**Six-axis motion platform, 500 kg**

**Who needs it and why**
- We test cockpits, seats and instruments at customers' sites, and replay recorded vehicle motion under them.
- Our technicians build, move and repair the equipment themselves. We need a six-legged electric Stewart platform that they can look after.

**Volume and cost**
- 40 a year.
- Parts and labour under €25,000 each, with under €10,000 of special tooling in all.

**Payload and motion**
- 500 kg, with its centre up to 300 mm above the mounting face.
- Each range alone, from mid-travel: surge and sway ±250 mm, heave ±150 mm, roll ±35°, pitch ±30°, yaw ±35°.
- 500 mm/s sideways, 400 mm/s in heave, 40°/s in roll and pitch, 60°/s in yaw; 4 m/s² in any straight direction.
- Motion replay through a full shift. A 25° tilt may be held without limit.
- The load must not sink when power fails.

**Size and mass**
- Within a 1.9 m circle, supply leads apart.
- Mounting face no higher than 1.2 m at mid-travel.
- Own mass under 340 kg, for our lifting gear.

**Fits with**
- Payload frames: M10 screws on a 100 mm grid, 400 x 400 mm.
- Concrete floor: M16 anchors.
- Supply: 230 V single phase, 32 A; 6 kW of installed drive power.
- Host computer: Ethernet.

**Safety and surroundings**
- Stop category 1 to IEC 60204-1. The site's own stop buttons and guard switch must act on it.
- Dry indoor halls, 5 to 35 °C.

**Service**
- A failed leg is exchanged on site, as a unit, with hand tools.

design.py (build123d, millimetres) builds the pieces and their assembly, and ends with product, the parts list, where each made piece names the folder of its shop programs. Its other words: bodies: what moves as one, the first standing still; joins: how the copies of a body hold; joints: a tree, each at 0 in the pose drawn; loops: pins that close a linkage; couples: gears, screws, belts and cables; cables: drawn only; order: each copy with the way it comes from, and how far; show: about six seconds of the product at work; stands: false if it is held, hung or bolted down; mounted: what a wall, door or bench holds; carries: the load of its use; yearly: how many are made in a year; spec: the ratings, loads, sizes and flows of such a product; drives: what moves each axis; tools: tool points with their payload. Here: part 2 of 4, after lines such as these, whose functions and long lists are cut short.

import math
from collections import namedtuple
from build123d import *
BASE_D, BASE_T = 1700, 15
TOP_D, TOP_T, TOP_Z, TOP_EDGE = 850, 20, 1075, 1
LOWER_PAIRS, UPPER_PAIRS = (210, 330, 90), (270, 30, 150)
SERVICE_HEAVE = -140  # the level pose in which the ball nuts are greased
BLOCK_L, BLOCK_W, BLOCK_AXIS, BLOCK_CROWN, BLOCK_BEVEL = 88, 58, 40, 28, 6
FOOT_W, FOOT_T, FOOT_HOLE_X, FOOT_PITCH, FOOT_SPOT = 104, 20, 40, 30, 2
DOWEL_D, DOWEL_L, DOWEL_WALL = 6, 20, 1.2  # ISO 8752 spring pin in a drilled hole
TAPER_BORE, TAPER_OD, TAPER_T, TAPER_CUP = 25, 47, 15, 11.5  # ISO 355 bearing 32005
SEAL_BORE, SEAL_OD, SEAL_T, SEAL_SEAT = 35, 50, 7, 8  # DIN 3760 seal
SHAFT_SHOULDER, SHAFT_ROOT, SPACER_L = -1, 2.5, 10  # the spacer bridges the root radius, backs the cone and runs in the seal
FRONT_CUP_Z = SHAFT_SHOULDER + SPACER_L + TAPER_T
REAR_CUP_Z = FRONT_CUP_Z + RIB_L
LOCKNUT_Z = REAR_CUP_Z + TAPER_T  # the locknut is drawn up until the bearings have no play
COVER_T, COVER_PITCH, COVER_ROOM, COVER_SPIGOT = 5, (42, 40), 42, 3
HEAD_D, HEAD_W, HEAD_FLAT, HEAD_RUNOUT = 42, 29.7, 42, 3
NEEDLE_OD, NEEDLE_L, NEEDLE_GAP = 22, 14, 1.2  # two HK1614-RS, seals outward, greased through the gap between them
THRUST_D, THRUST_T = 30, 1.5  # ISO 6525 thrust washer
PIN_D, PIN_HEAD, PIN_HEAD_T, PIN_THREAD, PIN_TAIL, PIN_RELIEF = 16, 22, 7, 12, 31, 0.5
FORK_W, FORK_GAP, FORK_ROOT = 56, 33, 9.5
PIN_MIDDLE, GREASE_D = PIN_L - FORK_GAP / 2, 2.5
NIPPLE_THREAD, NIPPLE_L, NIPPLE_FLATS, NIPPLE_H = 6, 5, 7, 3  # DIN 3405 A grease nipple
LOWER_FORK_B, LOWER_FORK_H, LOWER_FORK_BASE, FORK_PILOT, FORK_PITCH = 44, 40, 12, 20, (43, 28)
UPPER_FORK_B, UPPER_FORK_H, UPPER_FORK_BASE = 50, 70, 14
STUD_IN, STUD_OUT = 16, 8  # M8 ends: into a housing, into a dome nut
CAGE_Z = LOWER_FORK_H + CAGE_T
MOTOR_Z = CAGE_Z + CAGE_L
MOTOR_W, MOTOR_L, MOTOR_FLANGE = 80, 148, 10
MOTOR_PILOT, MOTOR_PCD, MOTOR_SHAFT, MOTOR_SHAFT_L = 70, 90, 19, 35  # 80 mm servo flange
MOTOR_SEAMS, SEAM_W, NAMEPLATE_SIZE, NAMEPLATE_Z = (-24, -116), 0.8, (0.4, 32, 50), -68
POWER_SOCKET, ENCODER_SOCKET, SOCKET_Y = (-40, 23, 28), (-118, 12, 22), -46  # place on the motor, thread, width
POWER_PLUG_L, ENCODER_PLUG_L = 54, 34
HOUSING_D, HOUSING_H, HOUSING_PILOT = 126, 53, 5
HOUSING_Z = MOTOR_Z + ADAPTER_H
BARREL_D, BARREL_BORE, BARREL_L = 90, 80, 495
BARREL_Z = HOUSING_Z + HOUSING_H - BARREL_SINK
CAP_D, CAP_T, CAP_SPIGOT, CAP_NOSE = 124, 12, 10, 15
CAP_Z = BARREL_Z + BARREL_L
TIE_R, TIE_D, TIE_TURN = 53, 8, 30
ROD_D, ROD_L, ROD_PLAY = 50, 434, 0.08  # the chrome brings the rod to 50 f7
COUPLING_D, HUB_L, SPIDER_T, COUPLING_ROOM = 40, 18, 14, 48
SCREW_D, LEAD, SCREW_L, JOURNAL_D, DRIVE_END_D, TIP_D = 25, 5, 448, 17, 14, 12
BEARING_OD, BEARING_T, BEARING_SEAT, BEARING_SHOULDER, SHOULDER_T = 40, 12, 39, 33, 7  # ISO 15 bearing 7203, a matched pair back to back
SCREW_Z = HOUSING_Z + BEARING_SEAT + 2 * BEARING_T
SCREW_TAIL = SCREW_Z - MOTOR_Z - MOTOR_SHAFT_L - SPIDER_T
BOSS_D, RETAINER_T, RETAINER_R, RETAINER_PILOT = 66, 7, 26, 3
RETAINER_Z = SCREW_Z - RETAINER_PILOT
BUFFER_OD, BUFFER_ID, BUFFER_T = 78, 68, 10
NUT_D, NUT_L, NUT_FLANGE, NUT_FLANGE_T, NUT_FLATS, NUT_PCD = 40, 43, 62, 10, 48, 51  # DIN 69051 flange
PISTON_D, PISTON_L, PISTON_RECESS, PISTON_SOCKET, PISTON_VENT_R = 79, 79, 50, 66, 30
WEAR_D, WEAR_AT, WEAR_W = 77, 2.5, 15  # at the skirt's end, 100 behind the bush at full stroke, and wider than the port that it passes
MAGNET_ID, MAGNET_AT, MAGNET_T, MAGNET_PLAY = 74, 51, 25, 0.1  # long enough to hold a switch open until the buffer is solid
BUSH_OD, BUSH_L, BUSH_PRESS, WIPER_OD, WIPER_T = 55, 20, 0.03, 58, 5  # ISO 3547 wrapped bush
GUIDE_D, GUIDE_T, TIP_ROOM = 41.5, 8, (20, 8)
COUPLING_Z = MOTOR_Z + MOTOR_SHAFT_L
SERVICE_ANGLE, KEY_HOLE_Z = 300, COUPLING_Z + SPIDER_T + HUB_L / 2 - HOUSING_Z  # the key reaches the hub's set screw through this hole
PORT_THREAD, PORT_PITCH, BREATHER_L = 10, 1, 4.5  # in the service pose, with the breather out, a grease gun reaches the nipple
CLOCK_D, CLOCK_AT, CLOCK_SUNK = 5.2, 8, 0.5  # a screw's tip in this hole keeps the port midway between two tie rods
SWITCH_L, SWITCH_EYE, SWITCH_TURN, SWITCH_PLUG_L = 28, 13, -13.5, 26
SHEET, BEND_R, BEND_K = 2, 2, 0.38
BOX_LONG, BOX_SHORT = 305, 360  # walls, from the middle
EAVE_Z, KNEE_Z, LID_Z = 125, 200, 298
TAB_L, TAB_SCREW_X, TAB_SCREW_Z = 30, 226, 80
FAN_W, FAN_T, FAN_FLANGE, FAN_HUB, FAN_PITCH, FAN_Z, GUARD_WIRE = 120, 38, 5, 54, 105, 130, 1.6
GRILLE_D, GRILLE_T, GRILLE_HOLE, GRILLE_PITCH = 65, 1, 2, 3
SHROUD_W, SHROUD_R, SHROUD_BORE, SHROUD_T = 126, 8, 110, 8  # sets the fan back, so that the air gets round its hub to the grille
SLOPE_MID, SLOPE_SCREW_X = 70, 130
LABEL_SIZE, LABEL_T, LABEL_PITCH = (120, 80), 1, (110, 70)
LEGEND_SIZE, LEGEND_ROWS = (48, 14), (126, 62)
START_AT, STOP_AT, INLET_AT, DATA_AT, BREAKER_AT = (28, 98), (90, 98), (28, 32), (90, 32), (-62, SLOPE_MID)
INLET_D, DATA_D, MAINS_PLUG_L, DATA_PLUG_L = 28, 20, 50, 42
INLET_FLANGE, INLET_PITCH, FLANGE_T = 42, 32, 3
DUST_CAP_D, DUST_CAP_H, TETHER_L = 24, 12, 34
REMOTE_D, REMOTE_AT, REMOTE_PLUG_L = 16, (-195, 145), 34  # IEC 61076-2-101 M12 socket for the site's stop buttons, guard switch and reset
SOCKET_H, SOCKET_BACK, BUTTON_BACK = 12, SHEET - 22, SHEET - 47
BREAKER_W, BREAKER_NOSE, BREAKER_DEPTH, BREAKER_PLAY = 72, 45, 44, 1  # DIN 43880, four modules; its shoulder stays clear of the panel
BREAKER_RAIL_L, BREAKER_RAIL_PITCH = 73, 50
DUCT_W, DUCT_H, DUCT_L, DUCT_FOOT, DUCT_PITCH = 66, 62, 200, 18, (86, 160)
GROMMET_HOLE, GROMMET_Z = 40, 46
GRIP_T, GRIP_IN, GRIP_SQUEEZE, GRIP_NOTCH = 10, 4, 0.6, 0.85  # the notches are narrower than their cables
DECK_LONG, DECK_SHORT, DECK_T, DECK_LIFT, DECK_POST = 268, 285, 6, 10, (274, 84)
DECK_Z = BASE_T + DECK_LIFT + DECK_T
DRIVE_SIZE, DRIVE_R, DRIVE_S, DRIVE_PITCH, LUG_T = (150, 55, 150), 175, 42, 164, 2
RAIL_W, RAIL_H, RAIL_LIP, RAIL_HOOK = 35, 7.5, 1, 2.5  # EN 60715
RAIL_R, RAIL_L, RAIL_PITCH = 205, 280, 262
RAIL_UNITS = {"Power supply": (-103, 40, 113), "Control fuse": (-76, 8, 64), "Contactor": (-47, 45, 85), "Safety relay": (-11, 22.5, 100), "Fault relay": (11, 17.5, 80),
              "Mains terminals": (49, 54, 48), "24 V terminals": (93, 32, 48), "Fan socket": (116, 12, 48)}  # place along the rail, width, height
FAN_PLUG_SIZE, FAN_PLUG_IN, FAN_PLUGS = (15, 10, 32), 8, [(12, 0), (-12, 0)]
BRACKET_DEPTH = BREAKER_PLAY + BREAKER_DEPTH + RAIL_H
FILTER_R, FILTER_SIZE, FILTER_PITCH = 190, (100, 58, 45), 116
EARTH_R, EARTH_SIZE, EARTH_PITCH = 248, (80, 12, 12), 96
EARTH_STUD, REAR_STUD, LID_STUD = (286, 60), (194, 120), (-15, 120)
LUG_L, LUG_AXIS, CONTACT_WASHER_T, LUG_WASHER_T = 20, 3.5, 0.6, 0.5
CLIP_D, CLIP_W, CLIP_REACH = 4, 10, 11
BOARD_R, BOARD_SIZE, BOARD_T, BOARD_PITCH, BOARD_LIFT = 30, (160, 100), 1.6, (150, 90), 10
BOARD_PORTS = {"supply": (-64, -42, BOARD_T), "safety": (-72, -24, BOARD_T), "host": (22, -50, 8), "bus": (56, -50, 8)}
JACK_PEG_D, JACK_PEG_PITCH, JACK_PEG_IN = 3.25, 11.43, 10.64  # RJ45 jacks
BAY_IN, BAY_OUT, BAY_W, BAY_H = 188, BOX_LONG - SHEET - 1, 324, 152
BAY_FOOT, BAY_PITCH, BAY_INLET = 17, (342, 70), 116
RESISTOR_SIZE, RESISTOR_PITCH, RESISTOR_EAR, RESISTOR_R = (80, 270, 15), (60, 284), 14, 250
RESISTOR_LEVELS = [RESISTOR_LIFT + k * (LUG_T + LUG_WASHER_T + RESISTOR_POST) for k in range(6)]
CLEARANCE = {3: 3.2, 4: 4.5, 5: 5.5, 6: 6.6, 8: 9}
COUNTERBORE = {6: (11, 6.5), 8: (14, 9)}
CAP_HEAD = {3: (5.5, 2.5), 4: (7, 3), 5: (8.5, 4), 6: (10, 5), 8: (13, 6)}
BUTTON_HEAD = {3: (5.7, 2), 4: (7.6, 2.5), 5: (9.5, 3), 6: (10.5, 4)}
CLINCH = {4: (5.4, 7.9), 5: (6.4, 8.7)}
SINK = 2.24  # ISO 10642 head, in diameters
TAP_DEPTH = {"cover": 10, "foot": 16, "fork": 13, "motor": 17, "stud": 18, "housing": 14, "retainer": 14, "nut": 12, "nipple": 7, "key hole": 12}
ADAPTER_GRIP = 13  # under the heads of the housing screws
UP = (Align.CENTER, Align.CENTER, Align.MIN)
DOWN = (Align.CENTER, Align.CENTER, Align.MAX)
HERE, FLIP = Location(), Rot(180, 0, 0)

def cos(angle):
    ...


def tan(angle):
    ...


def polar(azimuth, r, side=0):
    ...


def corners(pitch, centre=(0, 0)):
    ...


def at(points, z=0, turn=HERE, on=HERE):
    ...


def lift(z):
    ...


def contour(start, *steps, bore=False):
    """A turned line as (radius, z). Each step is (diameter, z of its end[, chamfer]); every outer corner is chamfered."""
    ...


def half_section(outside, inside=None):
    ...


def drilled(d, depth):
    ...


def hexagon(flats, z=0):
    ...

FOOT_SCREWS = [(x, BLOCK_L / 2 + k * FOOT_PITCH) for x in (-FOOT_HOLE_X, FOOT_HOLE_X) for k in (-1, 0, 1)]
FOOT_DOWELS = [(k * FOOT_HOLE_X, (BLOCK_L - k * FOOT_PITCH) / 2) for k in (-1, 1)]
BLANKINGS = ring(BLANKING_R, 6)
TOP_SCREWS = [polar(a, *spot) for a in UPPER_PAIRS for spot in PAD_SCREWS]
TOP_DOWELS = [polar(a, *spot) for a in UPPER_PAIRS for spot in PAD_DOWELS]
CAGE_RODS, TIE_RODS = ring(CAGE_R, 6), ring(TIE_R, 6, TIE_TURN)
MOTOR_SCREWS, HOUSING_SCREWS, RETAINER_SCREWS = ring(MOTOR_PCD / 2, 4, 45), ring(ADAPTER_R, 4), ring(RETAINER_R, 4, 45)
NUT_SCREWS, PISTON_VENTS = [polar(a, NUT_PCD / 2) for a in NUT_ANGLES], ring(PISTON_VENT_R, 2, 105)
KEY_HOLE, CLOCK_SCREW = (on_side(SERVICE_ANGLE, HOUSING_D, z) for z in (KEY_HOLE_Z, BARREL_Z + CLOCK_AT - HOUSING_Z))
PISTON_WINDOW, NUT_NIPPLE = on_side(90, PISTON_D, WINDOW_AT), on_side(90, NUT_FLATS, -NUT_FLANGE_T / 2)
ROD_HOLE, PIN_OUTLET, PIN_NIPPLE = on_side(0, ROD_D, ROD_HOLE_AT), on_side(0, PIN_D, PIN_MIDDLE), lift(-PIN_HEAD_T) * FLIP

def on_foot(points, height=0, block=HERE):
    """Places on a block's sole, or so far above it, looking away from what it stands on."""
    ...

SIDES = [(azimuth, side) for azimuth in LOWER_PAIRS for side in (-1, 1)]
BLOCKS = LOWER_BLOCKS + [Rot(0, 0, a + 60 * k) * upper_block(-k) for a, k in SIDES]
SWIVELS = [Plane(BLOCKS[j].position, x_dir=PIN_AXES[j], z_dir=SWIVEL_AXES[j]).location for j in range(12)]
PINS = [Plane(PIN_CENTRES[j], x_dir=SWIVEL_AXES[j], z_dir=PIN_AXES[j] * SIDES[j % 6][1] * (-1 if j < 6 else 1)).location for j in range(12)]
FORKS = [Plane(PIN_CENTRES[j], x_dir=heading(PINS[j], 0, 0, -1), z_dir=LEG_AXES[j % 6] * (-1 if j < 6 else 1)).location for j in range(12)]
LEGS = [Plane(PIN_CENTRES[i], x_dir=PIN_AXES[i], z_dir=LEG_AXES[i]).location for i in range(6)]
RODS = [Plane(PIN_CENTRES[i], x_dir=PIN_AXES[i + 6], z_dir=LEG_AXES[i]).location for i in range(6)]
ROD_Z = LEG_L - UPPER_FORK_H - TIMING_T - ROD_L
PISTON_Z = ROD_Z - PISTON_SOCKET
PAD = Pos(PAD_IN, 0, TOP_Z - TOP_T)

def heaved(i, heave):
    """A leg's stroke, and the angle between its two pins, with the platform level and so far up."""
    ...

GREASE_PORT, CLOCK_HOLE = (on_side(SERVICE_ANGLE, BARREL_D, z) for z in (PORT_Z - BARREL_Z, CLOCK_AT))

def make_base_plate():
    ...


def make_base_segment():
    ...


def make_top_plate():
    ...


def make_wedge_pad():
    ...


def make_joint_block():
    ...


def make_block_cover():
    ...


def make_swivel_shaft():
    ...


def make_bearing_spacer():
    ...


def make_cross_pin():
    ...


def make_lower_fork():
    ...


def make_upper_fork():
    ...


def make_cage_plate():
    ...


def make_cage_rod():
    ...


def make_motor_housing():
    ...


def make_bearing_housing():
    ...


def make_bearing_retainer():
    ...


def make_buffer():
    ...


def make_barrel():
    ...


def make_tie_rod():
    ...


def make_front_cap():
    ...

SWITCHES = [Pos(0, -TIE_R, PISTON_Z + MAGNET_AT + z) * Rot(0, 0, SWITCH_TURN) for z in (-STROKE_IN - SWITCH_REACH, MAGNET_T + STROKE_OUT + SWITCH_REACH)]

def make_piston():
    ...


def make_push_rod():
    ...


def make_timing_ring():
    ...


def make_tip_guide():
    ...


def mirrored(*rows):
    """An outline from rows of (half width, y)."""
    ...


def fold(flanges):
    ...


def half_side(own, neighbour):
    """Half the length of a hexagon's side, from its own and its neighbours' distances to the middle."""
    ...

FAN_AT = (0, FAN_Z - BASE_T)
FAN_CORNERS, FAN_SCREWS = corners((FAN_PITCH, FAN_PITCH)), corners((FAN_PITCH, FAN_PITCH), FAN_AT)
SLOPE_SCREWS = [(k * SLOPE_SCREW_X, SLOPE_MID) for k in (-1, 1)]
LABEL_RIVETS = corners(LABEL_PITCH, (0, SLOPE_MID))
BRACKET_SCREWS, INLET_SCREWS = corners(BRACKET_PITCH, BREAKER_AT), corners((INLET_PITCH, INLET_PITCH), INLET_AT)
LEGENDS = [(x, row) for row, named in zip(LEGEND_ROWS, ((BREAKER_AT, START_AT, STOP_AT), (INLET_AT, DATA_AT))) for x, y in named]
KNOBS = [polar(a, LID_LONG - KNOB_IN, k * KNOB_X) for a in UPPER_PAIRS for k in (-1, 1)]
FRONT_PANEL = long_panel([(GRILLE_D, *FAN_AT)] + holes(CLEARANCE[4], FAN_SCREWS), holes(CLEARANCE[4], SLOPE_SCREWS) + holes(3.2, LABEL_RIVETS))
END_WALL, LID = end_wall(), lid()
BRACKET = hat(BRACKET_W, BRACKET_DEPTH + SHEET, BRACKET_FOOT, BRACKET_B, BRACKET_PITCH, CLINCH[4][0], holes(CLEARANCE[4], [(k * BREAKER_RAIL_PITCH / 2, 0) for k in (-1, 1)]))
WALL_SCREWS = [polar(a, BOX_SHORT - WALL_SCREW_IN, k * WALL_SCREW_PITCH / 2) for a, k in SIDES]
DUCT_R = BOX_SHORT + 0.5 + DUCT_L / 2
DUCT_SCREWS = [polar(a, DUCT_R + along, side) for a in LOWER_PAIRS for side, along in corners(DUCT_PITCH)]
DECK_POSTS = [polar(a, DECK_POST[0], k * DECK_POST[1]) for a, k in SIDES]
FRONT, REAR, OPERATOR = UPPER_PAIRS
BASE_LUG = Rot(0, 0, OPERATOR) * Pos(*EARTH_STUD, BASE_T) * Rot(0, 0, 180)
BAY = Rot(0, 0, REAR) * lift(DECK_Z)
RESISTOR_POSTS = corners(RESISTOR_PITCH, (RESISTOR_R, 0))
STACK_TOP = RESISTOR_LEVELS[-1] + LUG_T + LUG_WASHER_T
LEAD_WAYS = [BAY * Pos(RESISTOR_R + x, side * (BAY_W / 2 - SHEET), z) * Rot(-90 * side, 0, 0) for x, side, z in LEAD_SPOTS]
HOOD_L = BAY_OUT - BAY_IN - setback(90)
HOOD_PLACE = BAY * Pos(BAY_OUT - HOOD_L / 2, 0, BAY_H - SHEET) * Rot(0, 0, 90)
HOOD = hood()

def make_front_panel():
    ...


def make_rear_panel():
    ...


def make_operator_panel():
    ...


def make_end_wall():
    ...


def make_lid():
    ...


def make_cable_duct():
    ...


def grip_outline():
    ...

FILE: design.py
def make_cable_grip():
    with BuildPart() as grip:
        extrude(grip_outline(), GRIP_T)
    return grip.part


def make_breaker_bracket():
    with BuildPart() as bracket:
        fold(BRACKET)
    return bracket.part


def make_resistor_hood():
    with BuildPart() as cover:
        fold(HOOD)
    return cover.part


def make_rating_plate():
    with BuildPart() as plate:
        with BuildSketch():
            RectangleRounded(*LABEL_SIZE, 3)
            with Locations(*corners(LABEL_PITCH)):
                Circle(1.6, mode=Mode.SUBTRACT)
        extrude(amount=LABEL_T)
    return plate.part


def make_legend_plate():
    with BuildPart() as plate:
        with BuildSketch():
            RectangleRounded(*LEGEND_SIZE, 1.5)
        extrude(amount=LABEL_T)
    return plate.part


DRIVE_SCREWS = [polar(a, DRIVE_R + i * DRIVE_PITCH / 2, k * DRIVE_S) for a, k in SIDES for i in (-1, 1)]
RAIL_SCREWS = [polar(FRONT, RAIL_R, k * RAIL_PITCH / 2) for k in (-1, 1)]
FILTER_SCREWS = [polar(OPERATOR, FILTER_R, k * FILTER_PITCH / 2) for k in (-1, 1)]
EARTH_SCREWS = [polar(OPERATOR, EARTH_R, k * EARTH_PITCH / 2) for k in (-1, 1)]
BOARD_POSTS = [polar(LOWER_PAIRS[1], BOARD_R + y, -x) for x, y in corners(BOARD_PITCH)]
HOOD_SCREWS = [polar(REAR, BAY_OUT - HOOD_L / 2 + x, y) for y, x in corners(BAY_PITCH)]
STACK_POSTS = [polar(REAR, *spot) for spot in RESISTOR_POSTS]


def deck_outline():
    with BuildSketch() as outline:
        Polygon(*[polar(a, DECK_SHORT, k * half_side(DECK_SHORT, DECK_LONG)) for a, k in SIDES], align=None)
        with Locations(Rot(0, 0, REAR)):  # the floor of the resistor bay
            Rectangle(BAY_OUT, BAY_W + 2 * BAY_FOOT + 10, align=(Align.MIN, Align.CENTER))
        fillet(outline.vertices(), 10)
        with Locations(*DECK_POSTS):
            Circle(3, mode=Mode.SUBTRACT)
    return outline.sketch


def make_mounting_plate():
    with BuildPart() as plate:
        extrude(deck_outline(), DECK_T)
        with Locations(*at(DRIVE_SCREWS + RAIL_SCREWS + FILTER_SCREWS + EARTH_SCREWS + HOOD_SCREWS, DECK_T)):
            drilled(5, DECK_T)
        with Locations(*at(STACK_POSTS, DECK_T)):
            drilled(4, DECK_T)
        with Locations(*at(BOARD_POSTS, DECK_T)):
            drilled(3, DECK_T)
    return plate.part


def make_controller_board():
    with BuildPart() as board:
        Box(*BOARD_SIZE, BOARD_T, align=UP)
        with Locations(*at(corners(BOARD_PITCH), BOARD_T)):
            drilled(CLEARANCE[3], BOARD_T)
        with Locations(*[(BOARD_PORTS[name][0], JACK_PEG_IN - BOARD_SIZE[1] / 2, BOARD_T) for name in ("host", "bus")]), GridLocations(JACK_PEG_PITCH, 0, 2, 1):
            drilled(JACK_PEG_D, BOARD_T)
    return board.part


# Standard parts
def make_cap_screw(d, length, low=False):
    head, key = CAP_HEAD[d]
    height, key = (2 * d / 3, BUTTON_HEAD[d][1]) if low else (d, key)
    with BuildPart() as screw:
        revolve(half_section([(0.42 * d, -length), (d / 2, 0.08 * d - length), (d / 2, 0), (head / 2, 0), (head / 2, 0.9 * height), (0.45 * head, height)]), Axis.Z)
        extrude(hexagon(key, height), -0.55 * height, mode=Mode.SUBTRACT)
    return screw.part


def make_button_screw(d, length):
    head, key = BUTTON_HEAD[d]
    with BuildPart() as screw:
        revolve(half_section([(d / 2, -length), (d / 2, 0), (head / 2, 0), (head / 2, 0.1 * d), (0.4 * head, 0.36 * d), (0.24 * head, 0.55 * d)]), Axis.Z)
        extrude(hexagon(key, 0.55 * d), -0.4 * d, mode=Mode.SUBTRACT)
    return screw.part


def make_sunk_screw(d, length):
    with BuildPart() as screw:
        revolve(half_section([(d / 2, -length), (d / 2, (1 - SINK) * d / 2), (SINK * d / 2, 0)]), Axis.Z)
        extrude(hexagon(BUTTON_HEAD[d][1]), -0.45 * d, mode=Mode.SUBTRACT)
    return screw.part


def make_set_screw():
    with BuildPart() as screw:
        revolve(half_section([(1.9, -10), (2.5, -9.4), (2.5, 0)]), Axis.Z)
        extrude(hexagon(2.5), -3, mode=Mode.SUBTRACT)
    return screw.part


def make_thumb_screw():
    with BuildPart() as screw:
        revolve(half_section(contour(-10, (5, 0), (11, 6), (15, 15, 1.5))), Axis.Z)
        with Locations((0, 0, 15)), PolarLocations(7.9, 12):
            drilled(2, 9)
    return screw.part


def make_nut(d, flats, height, collar=0):
    with BuildPart() as nut:
        extrude(hexagon(flats), height)
        if collar:
            Cylinder(0.46 * flats, height + collar, align=UP)
        Hole(d / 2)
    return nut.part


def make_dome_nut():
    with BuildPart() as nut:
        Cylinder(6.15, 16, align=UP)
        fillet(nut.edges().sort_by(Axis.Z)[-1], 5.5)
        extrude(hexagon(13), 6.4)
        Cylinder(4, 9.6, align=UP, mode=Mode.SUBTRACT)
    return nut.part


def make_clinch_nut(d):
    shank, body = CLINCH[d]
    with BuildPart() as nut:
        Cylinder(body / 2, 2, align=UP)
        Cylinder(shank / 2, 0.9, align=DOWN)
        Hole(d / 2)
    return nut.part


def make_clinch_stud():
    with BuildPart() as stud:
        revolve(half_section([(2, 0), (2, 9.5), (1.55, 10)]), Axis.Z)
    return stud.part


def make_locknut(d, outside, face, height):
    with BuildPart() as nut:
        revolve(half_section([(face / 2, 0), (outside / 2, 1.7), (outside / 2, height)], [(d / 2, 0), (d / 2, height)]), Axis.Z)
        with PolarLocations(outside / 2, 4):
            Box(4, 4, height, align=UP, mode=Mode.SUBTRACT)
    return nut.part


def make_ring(bore, outside, height, split=0):
    with BuildPart() as part:
        Cylinder(outside / 2, height, align=UP)
        Hole(bore / 2)
        if split:
            Box(outside, split, height, align=(Align.MIN, Align.CENTER, Align.MIN), mode=Mode.SUBTRACT)
    return part.part


def make_dowel():
    with BuildPart() as pin:
        revolve(half_section(contour(0, (DOWEL_D, DOWEL_L, 0.6))), Axis.Z)
        Hole(DOWEL_D / 2 - DOWEL_WALL)
        Box(DOWEL_D, 0.5, DOWEL_L, align=(Align.MIN, Align.CENTER, Align.MIN), mode=Mode.SUBTRACT)
    return pin.part


def make_key(width, length):
    with BuildPart() as key:
        with BuildSketch():
            SlotOverall(length, width)
        extrude(amount=width)
    return key.part


def make_rivet():
    grip = SHEET + LABEL_T
    with BuildPart() as rivet:
        revolve(half_section([(1, -grip - 1.8), (2.6, -grip), (1.5, -grip), (1.5, 0), (2.6, 0), (2.1, 1.1), (0.8, 1.8)]), Axis.Z)
    return rivet.part


def make_grease_nipple():
    with BuildPart() as nipple:
        extrude(hexagon(NIPPLE_FLATS), NIPPLE_H)
        Cylinder(NIPPLE_THREAD / 2, NIPPLE_L, align=DOWN)
        with Locations((0, 0, NIPPLE_H)):
            Cone(1, 2.5, 1.5, align=DOWN, mode=Mode.SUBTRACT)
    return nipple.part


def make_breather():
    with BuildPart() as breather:
        extrude(hexagon(13), 4)
        Cylinder(5, 5, align=UP)
        Cylinder(PORT_THREAD / 2, BREATHER_L, align=DOWN)
    return breather.part


def make_standoff(d, flats, height, stud):
    with BuildPart() as post:
        extrude(hexagon(flats), height)
        Cylinder(d / 2, stud, align=DOWN)
        with Locations((0, 0, height)):
            drilled(d, height - 2)
    return post.part


def make_lip_seal(bore, outside, height):
    r, wall = bore / 2, (outside - bore) / 2
    with BuildPart() as seal:
        revolve(half_section([(r + wall, 0), (r + wall, height), (r + 0.7 * wall, height), (r + 0.7 * wall, 0.3 * height), (r + 0.35 * wall, height)],
                             [(r + 0.3 * wall, 0), (r, 0.7 * height), (r, height)]), Axis.Z)
    return seal.part


def make_grommet(hole, bore, rim, flange):
    with BuildPart() as grommet:
        with Locations(lift(-flange), lift(SHEET)):
            Cylinder(rim / 2, flange, align=UP)
        fillet(grommet.edges().filter_by(GeomType.CIRCLE), 0.4 * flange)
        Cylinder(hole / 2, SHEET, align=UP)
        Hole(bore / 2)
    return grommet.part


def raceway(z):
    return 18.7 + z * tan(16)


def make_taper_cup():
    with BuildPart() as cup:
        revolve(half_section(contour(0, (TAPER_OD, TAPER_CUP)), [(raceway(z) + 0.04, z) for z in (0, TAPER_CUP)]), Axis.Z)
    return cup.part


def make_taper_cone():
    with BuildPart() as cone:  # the inner ring with the envelope of its rollers
        revolve(half_section([(15.5, 0), (15.5, 2.5), (raceway(1.6), 1.6), (raceway(11.5), 11.5), (17.5, 13), (17.5, TAPER_T)],
                             contour(0, (TAPER_BORE, TAPER_T), bore=True)), Axis.Z)
    return cone.part


def make_screw_bearing_outer():
    with BuildPart() as outer:
        revolve(half_section(contour(0, (BEARING_OD, BEARING_T)), [(15.8, 0), (15.8, 3), (17.55, 5), (17.55, 7), (15.8, 9), (15.8, BEARING_T)]), Axis.Z)
    return outer.part


def make_screw_bearing_inner():
    with BuildPart() as inner:  # the inner ring with the envelope of its balls
        revolve(half_section([(12.5, 0), (12.5, 3), (15.75, 3), (17.5, 5), (17.5, 7), (15.75, 9), (12.5, 9), (12.5, BEARING_T)],
                             contour(0, (JOURNAL_D, BEARING_T), bore=True)), Axis.Z)
    return inner.part


# Bought units of the drive
MOTOR_KEY = Pos(MOTOR_SHAFT / 2 - 3.5, 0, MOTOR_SHAFT_L - 12) * Rot(0, 90, 0)  # DIN 6885
SCREW_KEY = Pos(DRIVE_END_D / 2 - 3, 0, 9.5 - SCREW_TAIL) * Rot(0, 90, 0)
SWITCH_SOCKET = Pos(-SWITCH_EYE, 0, -SWITCH_L / 2) * FLIP  # IEC 61076-2-104, M8
ROTOR_STEPS = [(12, -116), (66, -104), (20, -92), (46, -28), (20, 3)]  # encoder stub, brake disc, journal, magnets, journal


def motor_socket(z):
    return Pos(0, SOCKET_Y, z) * Rot(90, 0, 0)


def make_servo_motor():
    with BuildPart() as case:
        with BuildSketch(Plane.XY.offset(-MOTOR_FLANGE)):
            Rectangle(MOTOR_W, MOTOR_W)
            with GridLocations(MOTOR_W, MOTOR_W, 2, 2):
                RectangleRounded(29, 29, 6, mode=Mode.SUBTRACT)
        extrude(amount=MOTOR_FLANGE + 18 - MOTOR_L)
        with BuildSketch(*[Plane.XY.offset(z) for z in MOTOR_SEAMS]):  # where the end shields meet the stator
            Rectangle(MOTOR_W + 1, MOTOR_W + 1)
            Rectangle(MOTOR_W - SEAM_W, MOTOR_W - SEAM_W, mode=Mode.SUBTRACT)
        extrude(amount=SEAM_W, mode=Mode.SUBTRACT)
        with Locations((-MOTOR_W / 2, 0, NAMEPLATE_Z)):
            Box(*NAMEPLATE_SIZE, align=(Align.MAX, Align.CENTER, Align.CENTER))
        with BuildSketch():
            RectangleRounded(MOTOR_W, MOTOR_W, 7)
            with Locations(*MOTOR_SCREWS):
                Circle(CLEARANCE[6] / 2, mode=Mode.SUBTRACT)
        extrude(amount=-MOTOR_FLANGE)
        revolve(half_section(contour(-MOTOR_L, (74, -MOTOR_FLANGE, 3), (MOTOR_PILOT - 0.03, 3))), Axis.Z)  # encoder cover and pilot
        revolve(half_section(contour(-141, *[(d + (0.1 if d == 20 else 1), z + (0.5 if d > 20 else -0.5 * (z < 0)), 0) for d, z in ROTOR_STEPS])), Axis.Z, mode=Mode.SUBTRACT)
        for z, d, width in (POWER_SOCKET, ENCODER_SOCKET):
            with Locations(motor_socket(z)):
                Box(width, width, 8, align=DOWN)
                drilled(d, 9)
    return case.part


def make_motor_rotor():
    with BuildPart() as rotor:
        revolve(half_section(contour(-140, *[(d, z, 0) for d, z in ROTOR_STEPS], (MOTOR_SHAFT, MOTOR_SHAFT_L))), Axis.Z)
        with BuildSketch(Plane(MOTOR_KEY)):
            SlotOverall(20, 6)
        extrude(amount=6, mode=Mode.SUBTRACT)
    return rotor.part


def make_plug(thread, body, length):
    with BuildPart() as plug:
        revolve(half_section(contour(-8, (thread, 0), (body, 0.35 * length), (body - 3, 0.75 * length, 1), (body - 6, length))), Axis.Z)
    return plug.part


def make_mains_plug():
    with BuildPart() as plug:
        add(make_plug(22, 32, MAINS_PLUG_L))
        with Locations(lift(MAINS_PLUG_L - 5) * Rot(90, 0, 0)):  # the cord's saddle clamp and its two screws
            Box(38, 8, 9)
            with GridLocations(31, 0, 2, 1):
                Cylinder(2.5, 14)
    return plug.part


def jaws(first, count):
    with BuildSketch() as sectors:
        with PolarLocations(0, count, first):
            Polygon((0, 0), polar(-15, COUPLING_D), polar(15, COUPLING_D), align=None)
        Circle(COUPLING_D / 2, mode=Mode.INTERSECT)
        Circle(11, mode=Mode.SUBTRACT)
    return sectors.sketch


def make_coupling_hub(bore, key, keyway, first):
    with BuildPart() as hub:
        Cylinder(COUPLING_D / 2, HUB_L, align=DOWN)
        drilled(bore, HUB_L)
        Box(bore / 2 + keyway, key, HUB_L, align=(Align.MIN, Align.CENTER, Align.MAX), mode=Mode.SUBTRACT)
        extrude(jaws(first, 3), SPIDER_T - 2)
        with Locations(Pos(-COUPLING_D / 2, 0, -HUB_L / 2) * Rot(0, -90, 0)):
            drilled(5, COUPLING_D / 2)
    return hub.part


def make_spider():
    with BuildPart() as spider:
        Cylinder(COUPLING_D / 2 - 0.2, SPIDER_T, align=UP)
        extrude(jaws(30, 6), SPIDER_T, mode=Mode.SUBTRACT)
        Hole(8)
    return spider.part


def make_ball_screw():
    groove = SCREW_L + GUIDE_T + 0.1
    with BuildPart() as screw:
        revolve(half_section(contour(-SCREW_TAIL, (DRIVE_END_D, HUB_L + 1 - SCREW_TAIL), (JOURNAL_D, 0), (23, 8), (SCREW_D, SCREW_L),
                                     (TIP_D, groove, 0), (11.5, groove + 1.1), (TIP_D, groove + 4, 0))), Axis.Z)
        with BuildSketch(Plane(SCREW_KEY)):
            SlotOverall(16, 5)
        extrude(amount=5, mode=Mode.SUBTRACT)
    return screw.part


def make_ball_nut():
    with BuildPart() as nut:
        with BuildSketch():
            Circle(NUT_FLANGE / 2)
            Rectangle(NUT_FLANGE + 1, NUT_FLATS, mode=Mode.INTERSECT)
            with Locations(*NUT_SCREWS):
                Circle(CLEARANCE[6] / 2, mode=Mode.SUBTRACT)
        extrude(amount=-NUT_FLANGE_T)
        Cylinder(NUT_D / 2 - 0.01, NUT_L - NUT_FLANGE_T, align=UP)
        chamfer(nut.edges().sort_by(Axis.Z)[-1], 0.8)
        Hole(SCREW_D / 2)
        with Locations(NUT_NIPPLE):
            drilled(NIPPLE_THREAD, TAP_DEPTH["nipple"])
            drilled(GREASE_D, NUT_FLATS / 2)
    return nut.part


def make_magnet_half():
    with BuildPart() as half:
        add(make_ring(MAGNET_ID, PISTON_D - 0.4, MAGNET_T))
        split(bisect_by=Plane.ZX.offset(MAGNET_PLAY))
    return half.part


def make_limit_switch():
    with BuildPart() as switch:  # the clip's eye lies on the tie rod, the sensor beside it on the barrel
        with BuildSketch():
            with Locations((-6, 0)):
                RectangleRounded(26, 13, 3)
            Circle(TIE_D / 2, mode=Mode.SUBTRACT)
            Rectangle(10, 1, align=(Align.MIN, Align.CENTER), mode=Mode.SUBTRACT)
        extrude(amount=SWITCH_L / 2, both=True)
        with Locations(SWITCH_SOCKET):
            drilled(8, 9)
    return switch.part


DRIVE_PORTS = {"motor": (60, -13), "mains": (30, -13), "resistor": (0, -13), "link": (-30, -13), "control": (-60, -13),
               "encoder": (60, 13), "limits": (30, 13), "bus in": (0, 13), "bus out": (-30, 13), "torque off": (-60, 13)}
PORT_H = 12


def make_servo_drive():
    length, width, height = DRIVE_SIZE
    with BuildPart() as drive:
        Box(*DRIVE_SIZE, align=UP)
        with Locations(*[(0, width / 2, 14 + 12 * k) for k in range(7)]):  # heat sink
            Box(length, 30, 8, mode=Mode.SUBTRACT)
        Box(DRIVE_PITCH + 12, width, LUG_T, align=UP)
        with GridLocations(DRIVE_PITCH, 0, 2, 1):
            Hole(CLEARANCE[5] / 2)
        with Locations(*at(DRIVE_PORTS.values(), height)):  # keyed plugs, as sold with the drive
            Box(26, 15, PORT_H, align=UP)
    return drive.part


def make_lugged_case(size, pitch, d):
    """A potted unit along x, with a lug at each end."""
    with BuildPart() as case:
        Box(*size, align=UP)
        chamfer(case.edges().filter_by(Axis.X).group_by(Axis.Z)[-1], 2)
        Box(pitch + 14, min(size[1], 30), LUG_T, align=UP)
        with GridLocations(pitch, 0, 2, 1):
            Hole(CLEARANCE[d] / 2)
    return case.part


def make_braking_resistor():
    with BuildPart() as resistor:
        Box(*RESISTOR_SIZE, align=UP)
        chamfer(resistor.edges().filter_by(Axis.Y), 1)
        with GridLocations(RESISTOR_PITCH[0], 0, 2, 1):
            Box(RESISTOR_EAR, RESISTOR_PITCH[1] + RESISTOR_EAR, LUG_T, align=UP)
        with Locations(*corners(RESISTOR_PITCH)):
            Hole(CLEARANCE[4] / 2)
    return resistor.part


def make_din_rail(length, pitch, d):
    lip = RAIL_H - RAIL_LIP
    with BuildPart() as rail:
        with BuildSketch(Plane.XZ):
            Polygon(*mirrored((13.5, 0), (13.5, lip), (RAIL_W / 2, lip), (RAIL_W / 2, RAIL_H), (13.5 - RAIL_LIP, RAIL_H), (13.5 - RAIL_LIP, RAIL_LIP)), align=None)
        extrude(amount=length / 2, both=True)
        with GridLocations(0, pitch, 1, 2):
            Hole(d / 2)
    return rail.part


RAIL_CLIP = [(RAIL_W / 2, 0), (RAIL_W / 2, -RAIL_LIP), (RAIL_W / 2 - RAIL_HOOK, -RAIL_LIP), (RAIL_W / 2 - RAIL_HOOK, -4)]  # hook and latch, closed behind the rail's lips


def make_rail_unit(name):
    along, width, height = RAIL_UNITS[name]
    with BuildPart() as unit:
        with BuildSketch(Plane.XZ):
            Polygon(*mirrored(*RAIL_CLIP, (45, -4), (45, height - 12), (24, height - 12), (24, height)), align=None)
        extrude(amount=width / 2, both=True)
    return unit.part


def plug_nose():
    with BuildSketch() as nose:
        Rectangle(FAN_PLUG_SIZE[0] - 4, FAN_PLUG_SIZE[1] - 3)
        chamfer(nose.vertices().group_by(Axis.X)[-1], 2)  # the key
    return nose.sketch


def make_fan_socket():
    with BuildPart() as socket:
        add(make_rail_unit("Fan socket"))
        for place in at(FAN_PLUGS, RAIL_UNITS["Fan socket"][2]):
            extrude(place * plug_nose(), -FAN_PLUG_IN, mode=Mode.SUBTRACT)
    return socket.part


def make_fan_plug():
    with BuildPart() as plug:
        Box(*FAN_PLUG_SIZE, align=UP)
        extrude(plug_nose(), -FAN_PLUG_IN)
    return plug.part


def make_cable_clip():
    with BuildPart() as clip:
        with BuildSketch(Plane.XZ):
            with Locations((-CLIP_W / 2, 0)):
                Rectangle(CLIP_REACH + CLIP_W / 2, LUG_T, align=Align.MIN)
            with Locations((CLIP_REACH, LUG_AXIS)):
                Circle(CLIP_D / 2 + 1)
                Circle(CLIP_D / 2, mode=Mode.SUBTRACT)
        extrude(amount=CLIP_W / 2, both=True)
        Hole(CLEARANCE[4] / 2)
    return clip.part


def make_breaker():
    face = BREAKER_DEPTH + 7
    with BuildPart() as breaker:  # z = 0 on the rail, which runs along y
        with BuildSketch(Plane.XZ):
            Polygon(*mirrored(*RAIL_CLIP, (40, -4), (40, BREAKER_DEPTH), (BREAKER_NOSE / 2, BREAKER_DEPTH), (BREAKER_NOSE / 2, face)), align=None)
        extrude(amount=BREAKER_W / 2, both=True)
        with Locations((-40, 0, -RAIL_LIP)):  # the latch's pull tab
            Box(10, 12, 2, align=DOWN)
        with Locations((0, BREAKER_W / 4, face)):  # lever
            Box(7, 32, 8, align=UP)
        with Locations((10, -BREAKER_W / 4, face)):  # test button
            Box(7, 10, 2, align=UP)
    return breaker.part


def make_button_body():
    with BuildPart() as body:
        revolve(half_section(contour(-13, (22, 0, 0), (29.5, 11, 1))), Axis.Z)
        Box(14, 16, SHEET - BUTTON_BACK, align=DOWN)  # contact block
        with Locations((0, 0, 11)):
            drilled(18.2, 7)
    return body.part


def make_button_head(d, low, high):
    with BuildPart() as head:
        with Locations((0, 0, low)):
            Cylinder(d / 2, high - low, align=UP)
        fillet(head.edges().sort_by(Axis.Z)[-1], (high - low) / 2)
        with Locations((0, 0, 9)):
            Cylinder(9, low - 9, align=UP)
    return head.part


def make_panel_socket(d, thread):
    with BuildPart() as socket:
        revolve(half_section(contour(SOCKET_BACK - SHEET, (d, 0), (d + 9, 3), (d, SOCKET_H))), Axis.Z)
        with Locations((0, 0, SOCKET_H)):
            drilled(thread, 9)
    return socket.part


def make_mains_inlet():
    with BuildPart() as inlet:
        add(make_panel_socket(INLET_D, 22))
        with BuildSketch():
            RectangleRounded(INLET_FLANGE, INLET_FLANGE, 4)
            with GridLocations(INLET_PITCH, INLET_PITCH, 2, 2):
                Circle(CLEARANCE[3] / 2, mode=Mode.SUBTRACT)
        extrude(amount=FLANGE_T)
    return inlet.part


def make_data_socket():
    with BuildPart() as socket:
        add(make_panel_socket(DATA_D, 16))
        with Locations((0, -TETHER_L, 1)):  # its dust cap, on a strap
            Box(6, TETHER_L, 1, align=(Align.CENTER, Align.MIN, Align.MIN))
            Cylinder(DUST_CAP_D / 2, DUST_CAP_H, align=UP)
    return socket.part


def make_fan_frame():
    with BuildPart() as frame:
        with BuildSketch():
            RectangleRounded(FAN_W, FAN_W, 6)
            Circle(57.8, mode=Mode.SUBTRACT)
            with GridLocations(FAN_PITCH, FAN_PITCH, 2, 2):
                Circle(2.15, mode=Mode.SUBTRACT)
        extrude(amount=FAN_T)
        with BuildSketch(Plane.XY.offset(FAN_FLANGE)):  # open corners between the two flanges
            Circle(FAN_W)
            Circle(FAN_W / 2 - 0.5, mode=Mode.SUBTRACT)
        extrude(amount=FAN_T - 2 * FAN_FLANGE, mode=Mode.SUBTRACT)
        with BuildSketch():  # struts and motor
            Circle(FAN_HUB / 2)
            Rectangle(FAN_W - 2, 5)
            Rectangle(5, FAN_W - 2)
        extrude(amount=3.4)
    return frame.part


def make_fan_rotor():
    with BuildPart() as rotor:
        revolve(half_section(contour(3.4, (8, 4.5, 0), (FAN_HUB, FAN_T - 1.5))), Axis.Z)
        with Locations((0, 0, 20)), PolarLocations(39, 7):
            Box(32, 32, 1.2, rotation=(50, 0, 0))
    return rotor.part


def make_fan_guard():
    with BuildPart() as guard:
        with BuildSketch():
            for r in range(58, 0, -8):
                Circle(r)
                Circle(r - GUARD_WIRE, mode=Mode.SUBTRACT)
            with PolarLocations(0, 2, 45, 180):
                Rectangle(FAN_PITCH / cos(45), GUARD_WIRE)
            with GridLocations(FAN_PITCH, FAN_PITCH, 2, 2):
                Circle(4.5)
                Circle(CLEARANCE[4] / 2, mode=Mode.SUBTRACT)
        extrude(amount=GUARD_WIRE)
    return guard.part


def make_earth_lug():
    with BuildPart() as lug:
        Cylinder(5, LUG_T, align=UP)
        Box(6, 12, LUG_T, align=(Align.CENTER, Align.MIN, Align.MIN))
        with Locations(Pos(0, LUG_L, LUG_AXIS) * Rot(90, 0, 0)):
            Cylinder(3.2, 11, align=UP)
        Hole(2.15)
    return lug.part


# Where each piece sits: the frames that carry it, and its places in each of them
ONCE = [HERE]
PANELS = [Rot(0, 0, a) * Plane((BOX_LONG - SHEET, 0, BASE_T), x_dir=(0, 1, 0), z_dir=(1, 0, 0)).location for a in UPPER_PAIRS]
WALLS = [Rot(0, 0, a) * Plane((BOX_SHORT - SHEET, 0, BASE_T), x_dir=(0, 1, 0), z_dir=(1, 0, 0)).location for a in LOWER_PAIRS]
SLOPES = [panel * FRONT_PANEL[1].place for panel in PANELS]

DESK = SLOPES[2:]
BREAKER_RAIL = [DESK[0] * Pos(*BREAKER_AT, -BRACKET_DEPTH) * Rot(0, 0, 90)]
BREAKER_RAIL_SCREWS = [(0, k * BREAKER_RAIL_PITCH / 2) for k in (-1, 1)]
FRONT_LUG, FRONT_CLIP, *DESK_LUGS = (seat for slope in SLOPES[::2] for seat in at(SLOPE_SCREWS, 0, FLIP, slope))
STUDS = [PANELS[1] * Pos(*REAR_STUD) * FLIP, Pos(*LID_STUD, LID_Z) * FLIP]
FANS = [PANELS[0] * Pos(*FAN_AT, -GRILLE_T - SHROUD_T), BAY * Plane((BAY_IN, 0, BAY_H / 2), x_dir=(0, 1, 0), z_dir=(1, 0, 0)).location]
TIERS = [BAY * lift(z) for z in RESISTOR_LEVELS]
*STACK_SCREWS, STACK_LUG = at(RESISTOR_POSTS, STACK_TOP, Rot(0, 0, -90), BAY)
DRIVES = [Rot(0, 0, a) * Pos(DRIVE_R, k * DRIVE_S, DECK_Z) for a, k in SIDES]
RAIL = Rot(0, 0, FRONT) * Pos(RAIL_R, 0, DECK_Z)
FILTER, EARTH_BAR = (Rot(0, 0, OPERATOR) * Pos(r, 0, DECK_Z) * Rot(0, 0, 90) for r in (FILTER_R, EARTH_R))
FAN_SOCKET = RAIL * Pos(0, RAIL_UNITS["Fan socket"][0], RAIL_H + RAIL_UNITS["Fan socket"][2])
BOARD = Rot(0, 0, LOWER_PAIRS[1]) * Pos(BOARD_R, 0, DECK_Z + BOARD_LIFT) * Rot(0, 0, -90)
SPINDLES = [leg * Rot(0, 0, SERVICE_ANGLE - 180) for leg in LEGS]
PISTONS = [leg * Rot(0, 0, SERVICE_ANGLE - 90 + heaved(i, 0)[1] - heaved(i, SERVICE_HEAVE)[1]) * lift(PISTON_Z) for i, leg in enumerate(LEGS)]
PLACES = {
    "Base plate": (ONCE, ONCE),
    "Base segment": (ONCE, ONCE),
    "Blanking screw": (ONCE, at(BLANKINGS, BASE_T)),
    "Top plate": (ONCE, [lift(TOP_Z)]),
    "Wedge pad": (ONCE, [Rot(0, 0, a) * PAD for a in UPPER_PAIRS]),
    "Pad screw": (ONCE, at(TOP_SCREWS, TOP_Z - COUNTERBORE[8][1])),
    "Pad dowel": (ONCE, at(TOP_DOWELS, TOP_Z - TOP_T - DOWEL_L / 2)),
    "Joint block": (BLOCKS, ONCE),
    "Block screw": (BLOCKS, on_foot(FOOT_SCREWS, FOOT_T - FOOT_SPOT)),
    "Block dowel": (BLOCKS, on_foot(FOOT_DOWELS, -DOWEL_L / 2)),
    "Block cover": (BLOCKS, [lift(BLOCK_L)]),
    "Cover screw": (BLOCKS, at(corners(COVER_PITCH), BLOCK_L + COVER_T)),
    "Swivel seal": (BLOCKS, [lift(SEAL_SEAT - SEAL_T)]),
    "Swivel bearing outer ring": (BLOCKS, [lift(FRONT_CUP_Z) * FLIP, lift(REAR_CUP_Z)]),
    "Swivel bearing inner ring": (SWIVELS, [lift(FRONT_CUP_Z) * FLIP, lift(REAR_CUP_Z)]),
    "Bearing spacer": (SWIVELS, [lift(SHAFT_SHOULDER)]),
    "Swivel shaft": (SWIVELS, ONCE),
    "Swivel locknut": (SWIVELS, [lift(LOCKNUT_Z)]),
    "Needle bearing": (PINS, [lift(-NEEDLE_L - NEEDLE_GAP / 2), lift(NEEDLE_GAP / 2)]),
    "Thrust washer": (PINS, [lift(-HEAD_W / 2 - THRUST_T), lift(HEAD_W / 2)]),
    "Cross pin": (PINS, [lift(-PIN_MIDDLE)]),
    "Pin grease nipple": (PINS, [lift(-PIN_MIDDLE) * PIN_NIPPLE]),
    "Pin washer": (PINS, [lift(FORK_W / 2)]),
    "Pin nut": (PINS, [lift(FORK_W / 2 + 2.5)]),
    "Lower fork": (FORKS[:6], [lift(-LOWER_FORK_H)]),
    "Fork screw": (LEGS, at(corners(FORK_PITCH), CAGE_Z - COUNTERBORE[6][1])),
    "Cage plate": (LEGS, [lift(LOWER_FORK_H)]),
    "Cage rod": (LEGS, at(CAGE_RODS, CAGE_Z)),
    "Cage nut": (LEGS, at(CAGE_RODS, LOWER_FORK_H, FLIP)),
    "Servo motor": (LEGS, [lift(MOTOR_Z)]),
    "Motor rotor": (SPINDLES, [lift(MOTOR_Z)]),
    "Motor key": (SPINDLES, [lift(MOTOR_Z) * MOTOR_KEY]),
    "Motor screw": (LEGS, at(MOTOR_SCREWS, MOTOR_Z - MOTOR_FLANGE, FLIP)),
    "Power plug": (LEGS, [motor_socket(MOTOR_Z + POWER_SOCKET[0])]),
    "Encoder plug": (LEGS, [motor_socket(MOTOR_Z + ENCODER_SOCKET[0])]),
    "Motor housing": (LEGS, [lift(MOTOR_Z)]),
    "Housing screw": (LEGS, at(HOUSING_SCREWS, HOUSING_Z - ADAPTER_GRIP, FLIP)),
    "Motor hub": (SPINDLES, [lift(COUPLING_Z)]),
    "Coupling spider": (SPINDLES, [lift(COUPLING_Z)]),
    "Screw hub": (SPINDLES, [lift(COUPLING_Z + SPIDER_T) * FLIP]),
    "Hub set screw": (SPINDLES, [Pos(-d / 2 - 10, 0, z) * Rot(0, -90, 0) for d, z in ((MOTOR_SHAFT, COUPLING_Z - HUB_L / 2), (DRIVE_END_D, COUPLING_Z + SPIDER_T + HUB_L / 2))]),
    "Screw key": (SPINDLES, [lift(SCREW_Z) * SCREW_KEY]),
    "Screw locknut": (LEGS, [lift(SCREW_Z - 2 * BEARING_T) * FLIP]),
    "Bearing housing": (LEGS, [lift(HOUSING_Z)]),
    "Key hole screw": (LEGS, [lift(HOUSING_Z) * KEY_HOLE]),
    "Screw bearing outer ring": (LEGS, [lift(SCREW_Z - k * BEARING_T) for k in (2, 1)]),
    "Screw bearing inner ring": (LEGS, [lift(SCREW_Z - k * BEARING_T) for k in (2, 1)]),
    "Bearing retainer": (LEGS, [lift(RETAINER_Z)]),
    "Retainer screw": (LEGS, at(RETAINER_SCREWS, RETAINER_Z + RETAINER_T)),
    "Buffer": (LEGS, [lift(BARREL_Z), lift(CAP_Z - CAP_SPIGOT - BUFFER_T)]),
    "Ball screw": (SPINDLES, [lift(SCREW_Z)]),
    "Tip guide": (LEGS, [lift(SCREW_Z + SCREW_L)]),
    "Tip circlip": (LEGS, [lift(SCREW_Z + SCREW_L + GUIDE_T + 0.15)]),
    "Barrel": (LEGS, [lift(BARREL_Z)]),
    "Barrel screw": (LEGS, [lift(HOUSING_Z) * CLOCK_SCREW * lift(-CLOCK_SUNK)]),
    "Breather": (LEGS, [lift(BARREL_Z) * GREASE_PORT]),
    "Tie rod": (LEGS, at(TIE_RODS, HOUSING_Z + HOUSING_H - STUD_IN)),
    "Limit switch": (LEGS, SWITCHES),
    "Limit plug": (LEGS, [switch * SWITCH_SOCKET for switch in SWITCHES]),
    "Front cap": (LEGS, [lift(CAP_Z)]),
    "Rod bush": (LEGS, [lift(CAP_Z - CAP_NOSE)]),
    "Rod wiper": (LEGS, [lift(CAP_Z + CAP_T - WIPER_T)]),
    "Tie nut": (LEGS, at(TIE_RODS, CAP_Z + CAP_T)),
    "Ball nut": (PISTONS, [lift(PISTON_RECESS)]),
    "Nut grease nipple": (PISTONS, [lift(PISTON_RECESS) * NUT_NIPPLE]),
    "Piston screw": (PISTONS, at(NUT_SCREWS, PISTON_RECESS - NUT_FLANGE_T, FLIP)),
    "Piston": (PISTONS, ONCE),
    "Wear ring": (PISTONS, [lift(WEAR_AT + 0.15)]),
    "Magnet ring": (PISTONS, [lift(MAGNET_AT) * Rot(0, 0, turn) for turn in (0, 180)]),
    "Push rod": (RODS, [lift(ROD_Z)]),
    "Timing ring": (RODS, [lift(ROD_Z + ROD_L)]),
    "Upper fork": (FORKS[6:], [lift(-UPPER_FORK_H)]),
    "End wall": (WALLS, ONCE),
    "Grommet": (WALLS, [Pos(0, GROMMET_Z - BASE_T)]),
    "Wall nut": (WALLS, [tab.place * Pos(*tab.holes[0][1:]) * FLIP for tab in END_WALL[2:]]),
    "Wall washer": (ONCE, at(WALL_SCREWS, BASE_T + SHEET)),
    "Wall screw": (ONCE, at(WALL_SCREWS, BASE_T + SHEET + CONTACT_WASHER_T)),
    "Cable duct": (ONCE, [Rot(0, 0, a) * Pos(DUCT_R, 0, BASE_T + DUCT_H - SHEET) * Rot(0, 0, 90) for a in LOWER_PAIRS]),
    "Cable grip": (ONCE, [wall * lift(SHEET + DUCT_L - GRIP_IN - GRIP_T) for wall in WALLS]),
    "Duct screw": (ONCE, at(DUCT_SCREWS, BASE_T + SHEET)),
    "Front panel": (PANELS[:1], ONCE),
    "Rear panel": (PANELS[1:2], ONCE),
    "Operator panel": (PANELS[2:], ONCE),
    "Panel screw": (PANELS, at([(k * TAB_SCREW_X, TAB_SCREW_Z - BASE_T) for k in (-1, 1)], SHEET)),
    "Ledge nut": (PANELS, at([spot[1:] for spot in FRONT_PANEL[2].holes], 0, FLIP, FRONT_PANEL[2].place)),
    "Lid": (ONCE, [lift(LID_Z)]),
    "Thumb screw": (ONCE, at(KNOBS, LID_Z + SHEET)),
    "Fan frame": (FANS, [FLIP]),
    "Fan rotor": (FANS, [FLIP]),
    "Fan shroud": (FANS[:1], ONCE),
    "Fan grille": (FANS[:1], [lift(SHROUD_T)]),
    "Grille screw": (PANELS[:1], at(FAN_SCREWS, SHEET)),
    "Fan screw": (FANS[1:], at(FAN_CORNERS, SHEET)),
    "Guard screw": (FANS, at(FAN_CORNERS, -FAN_T - GUARD_WIRE, FLIP)),
    "Fan guard": (FANS, [lift(-FAN_T) * FLIP]),
    "Fan nut": (FANS, at(FAN_CORNERS, -FAN_FLANGE, FLIP) + at(FAN_CORNERS, FAN_FLANGE - FAN_T)),
    "Fan plug": ([FAN_SOCKET], at(FAN_PLUGS)),
    "Earth stud": (STUDS, [lift(-SHEET)]),
    "Stud lug": (STUDS, ONCE),
    "Stud nut": (STUDS, [lift(LUG_T)]),
    "Resistor standoff": ([BAY], at(RESISTOR_POSTS)),
    "Braking resistor": (TIERS, [Pos(RESISTOR_R, 0)]),
    "Resistor washer": (TIERS, at(RESISTOR_POSTS, LUG_T)),
    "Resistor spacer": (TIERS[:-1], at(RESISTOR_POSTS, LUG_T + LUG_WASHER_T)),
    "Resistor lug": (ONCE, [STACK_LUG]),
    "Resistor screw": (ONCE, [*STACK_SCREWS, STACK_LUG * lift(LUG_T)]),
    "Resistor hood": (ONCE, [HOOD_PLACE]),
    "Hood grommet": (ONCE, LEAD_WAYS),
    "Hood screw": (ONCE, at(HOOD_SCREWS, DECK_Z + SHEET)),
    "Slope screw": (SLOPES[::2], at(SLOPE_SCREWS, SHEET + LUG_WASHER_T)),
    "Slope nut": (SLOPES[::2], at(SLOPE_SCREWS, -LUG_T, FLIP)),
    "Cable clip": (ONCE, [FRONT_CLIP]),
    "Rating plate": (SLOPES[:1], at([(0, SLOPE_MID)], SHEET)),
    "Rivet": (SLOPES[:1], at(LABEL_RIVETS, SHEET + LABEL_T)),
    "Legend plate": (DESK, at(LEGENDS, SHEET)),
    "Lug washer": (SLOPES[::2], at(SLOPE_SCREWS, SHEET)),
    "Panel lug": (ONCE, [*DESK_LUGS, FRONT_LUG]),
    "Base lug": (ONCE, [BASE_LUG]),
    "Earth screw": (ONCE, [BASE_LUG * lift(LUG_T)]),
    "Circuit breaker": (BREAKER_RAIL, [lift(RAIL_H)]),
    "Breaker rail": (BREAKER_RAIL, ONCE),
    "Breaker rail nut": (BREAKER_RAIL, at(BREAKER_RAIL_SCREWS, RAIL_LIP)),
    "Breaker rail screw": (BREAKER_RAIL, at(BREAKER_RAIL_SCREWS, -SHEET, FLIP)),
    "Breaker bracket": (DESK, at([BREAKER_AT], -BRACKET_DEPTH, FLIP)),
    "Bracket nut": (DESK, at(BRACKET_SCREWS, -SHEET, FLIP)),
    "Bracket screw": (DESK, at(BRACKET_SCREWS, SHEET)),
    "Emergency stop button": (DESK, at([STOP_AT], SHEET)),
    "Emergency stop head": (DESK, at([STOP_AT], SHEET)),
    "Start button": (DESK, at([START_AT], SHEET)),
    "Start button head": (DESK, at([START_AT], SHEET)),
    "Button nut": (DESK, at([STOP_AT, START_AT], 0, FLIP)),
    "Mains inlet": (DESK, at([INLET_AT], SHEET)),
    "Inlet screw": (DESK, at(INLET_SCREWS, SHEET + FLANGE_T)),
    "Inlet nut": (DESK, at(INLET_SCREWS, 0, FLIP)),
    "Mains plug": (DESK, at([INLET_AT], SHEET + SOCKET_H)),
    "Data socket": (DESK, at([DATA_AT], SHEET)),
    "Socket nut": (DESK, at([DATA_AT], 0, FLIP)),
    "Data plug": (DESK, at([DATA_AT], SHEET + SOCKET_H)),
    "Remote stop socket": (PANELS[1:2], at([REMOTE_AT], SHEET)),
    "Remote socket nut": (PANELS[1:2], at([REMOTE_AT], 0, FLIP)),
    "Remote stop plug": (PANELS[1:2], at([REMOTE_AT], SHEET + SOCKET_H)),
    "Plate standoff": (ONCE, at(DECK_POSTS, BASE_T)),
    "Mounting plate": (ONCE, [lift(DECK_Z - DECK_T)]),
    "Plate screw": (ONCE, at(DECK_POSTS, DECK_Z)),
    "Servo drive": (ONCE, DRIVES),
    "Mains filter": (ONCE, [FILTER]),
    "Earth bar": (ONCE, [EARTH_BAR]),
    "DIN rail": (ONCE, [RAIL]),
    "Mounting screw": (ONCE, at(DRIVE_SCREWS + FILTER_SCREWS + EARTH_SCREWS, DECK_Z + LUG_T)),
    "Rail screw": (ONCE, at(RAIL_SCREWS, DECK_Z + RAIL_LIP)),
    **{name: (ONCE, [RAIL * Pos(0, unit[0], RAIL_H)]) for name, unit in RAIL_UNITS.items()},
    "Board standoff": (ONCE, at(BOARD_POSTS, DECK_Z)),
    "Controller board": (ONCE, [BOARD]),
    "Board screw": (ONCE, at(BOARD_POSTS, DECK_Z + BOARD_LIFT + BOARD_T)),
}


def copies(name, piece):
    frames, spots = PLACES[name]
    return [frame * spot * piece for frame in frames for spot in spots]


if __name__ == "__main__":
    assembly = Compound(children=[
        *copies("Base plate", make_base_plate()),  # Base plate
        *copies("Base segment", make_base_segment()),  # Base segment
        *copies("Blanking screw", make_button_screw(6, 10)),  # Blanking screw
        *copies("Top plate", make_top_plate()),  # Top plate
        *copies("Wedge pad", make_wedge_pad()),  # Wedge pad
        *copies("Pad screw", make_cap_screw(8, 25)),  # Pad screw
        *copies("Pad dowel", make_dowel()),  # Pad dowel
        *copies("Joint block", make_joint_block()),  # Joint block
        *copies("Block screw", make_cap_screw(8, 30)),  # Block screw
        *copies("Block dowel", make_dowel()),  # Block dowel
        *copies("Block cover", make_block_cover()),  # Block cover
        *copies("Cover screw", make_cap_screw(4, 12)),  # Cover screw
        *copies("Swivel seal", make_lip_seal(SEAL_BORE, SEAL_OD, SEAL_T)),  # Swivel seal
        *copies("Swivel bearing outer ring", make_taper_cup()),  # Swivel bearing outer ring
        *copies("Swivel bearing inner ring", make_taper_cone()),  # Swivel bearing inner ring
        *copies("Bearing spacer", make_bearing_spacer()),  # Bearing spacer
        *copies("Swivel shaft", make_swivel_shaft()),  # Swivel shaft
        *copies("Swivel locknut", make_locknut(TAPER_BORE, 38, 32, 7)),  # Swivel locknut
        *copies("Needle bearing", make_ring(PIN_D + 0.03, NEEDLE_OD, NEEDLE_L)),  # Needle bearing
        *copies("Thrust washer", make_ring(PIN_D + 0.25, THRUST_D, THRUST_T)),  # Thrust washer
        *copies("Cross pin", make_cross_pin()),  # Cross pin
        *copies("Pin grease nipple", make_grease_nipple()),  # Pin grease nipple
        *copies("Pin washer", make_ring(13, 24, 2.5)),  # Pin washer
        *copies("Pin nut", make_nut(PIN_THREAD, 18, 10.8, 3.6)),  # Pin nut
        *copies("Lower fork", make_lower_fork()),  # Lower fork
        *copies("Fork screw", make_cap_screw(6, 16)),  # Fork screw
        *copies("Cage plate", make_cage_plate()),  # Cage plate
        *copies("Cage rod", make_cage_rod()),  # Cage rod
        *copies("Cage nut", make_dome_nut()),  # Cage nut
        *copies("Servo motor", make_servo_motor()),  # Servo motor
        *copies("Motor rotor", make_motor_rotor()),  # Motor rotor
        *copies("Motor key", make_key(6, 20)),  # Motor key
        *copies("Motor screw", make_cap_screw(6, 25)),  # Motor screw
        *copies("Power plug", make_plug(POWER_SOCKET[1], 28, POWER_PLUG_L)),  # Power plug
        *copies("Encoder plug", make_plug(ENCODER_SOCKET[1], 16, ENCODER_PLUG_L)),  # Encoder plug
        *copies("Motor housing", make_motor_housing()),  # Motor housing
        *copies("Housing screw", make_cap_screw(6, 25)),  # Housing screw
        *copies("Motor hub", make_coupling_hub(MOTOR_SHAFT, 6, 2.8, 90)),  # Motor hub
        *copies("Coupling spider", make_spider()),  # Coupling spider
        *copies("Screw hub", make_coupling_hub(DRIVE_END_D, 5, 2.3, 90)),  # Screw hub
        *copies("Hub set screw", make_set_screw()),  # Hub set screw
        *copies("Screw key", make_key(5, 16)),  # Screw key
        *copies("Screw locknut", make_locknut(JOURNAL_D, 28, 24, 7)),  # Screw locknut
        *copies("Bearing housing", make_bearing_housing()),  # Bearing housing
        *copies("Key hole screw", make_button_screw(6, 10)),  # Key hole screw
        *copies("Screw bearing outer ring", make_screw_bearing_outer()),  # Screw bearing outer ring
        *copies("Screw bearing inner ring", make_screw_bearing_inner()),  # Screw bearing inner ring
        *copies("Bearing retainer", make_bearing_retainer()),  # Bearing retainer
        *copies("Retainer screw", make_sunk_screw(5, 20)),  # Retainer screw
        *copies("Buffer", make_buffer()),  # Buffer
        *copies("Ball screw", make_ball_screw()),  # Ball screw
        *copies("Tip guide", make_tip_guide()),  # Tip guide
        *copies("Tip circlip", make_ring(11.5, 16, 1, 3.3)),  # Tip circlip
        *copies("Barrel", make_barrel()),  # Barrel
        *copies("Barrel screw", make_sunk_screw(5, 20)),  # Barrel screw
        *copies("Breather", make_breather()),  # Breather
        *copies("Tie rod", make_tie_rod()),  # Tie rod
        *copies("Limit switch", make_limit_switch()),  # Limit switch
        *copies("Limit plug", make_plug(8, 10, SWITCH_PLUG_L)),  # Limit plug
        *copies("Front cap", make_front_cap()),  # Front cap
        *copies("Rod bush", make_ring(ROD_D, BUSH_OD, BUSH_L)),  # Rod bush
        *copies("Rod wiper", make_lip_seal(ROD_D - ROD_PLAY, WIPER_OD, WIPER_T)),  # Rod wiper
        *copies("Tie nut", make_dome_nut()),  # Tie nut
        *copies("Ball nut", make_ball_nut()),  # Ball nut
        *copies("Nut grease nipple", make_grease_nipple()),  # Nut grease nipple
        *copies("Piston screw", make_cap_screw(6, 20, low=True)),  # Piston screw
        *copies("Piston", make_piston()),  # Piston
        *copies("Wear ring", make_ring(WEAR_D, BARREL_BORE - 0.1, WEAR_W - 0.3, 3)),  # Wear ring
        *copies("Magnet ring", make_magnet_half()),  # Magnet ring
        *copies("Push rod", make_push_rod()),  # Push rod
        *copies("Timing ring", make_timing_ring()),  # Timing ring
        *copies("Upper fork", make_upper_fork()),  # Upper fork
        *copies("End wall", make_end_wall()),  # End wall
        *copies("Grommet", make_grommet(GROMMET_HOLE, 32, 48, 2.2)),  # Grommet
        *copies("Wall nut", make_clinch_nut(5)),  # Wall nut
        *copies("Wall washer", make_ring(5.3, 10, CONTACT_WASHER_T)),  # Wall washer
        *copies("Wall screw", make_button_screw(5, 12)),  # Wall screw
        *copies("Cable duct", make_cable_duct()),  # Cable duct
        *copies("Cable grip", make_cable_grip()),  # Cable grip
        *copies("Duct screw", make_button_screw(5, 12)),  # Duct screw
        *copies("Front panel", make_front_panel()),  # Front panel
        *copies("Rear panel", make_rear_panel()),  # Rear panel
        *copies("Operator panel", make_operator_panel()),  # Operator panel
        *copies("Panel screw", make_button_screw(5, 8)),  # Panel screw
        *copies("Ledge nut", make_clinch_nut(5)),  # Ledge nut
        *copies("Lid", make_lid()),  # Lid
        *copies("Thumb screw", make_thumb_screw()),  # Thumb screw
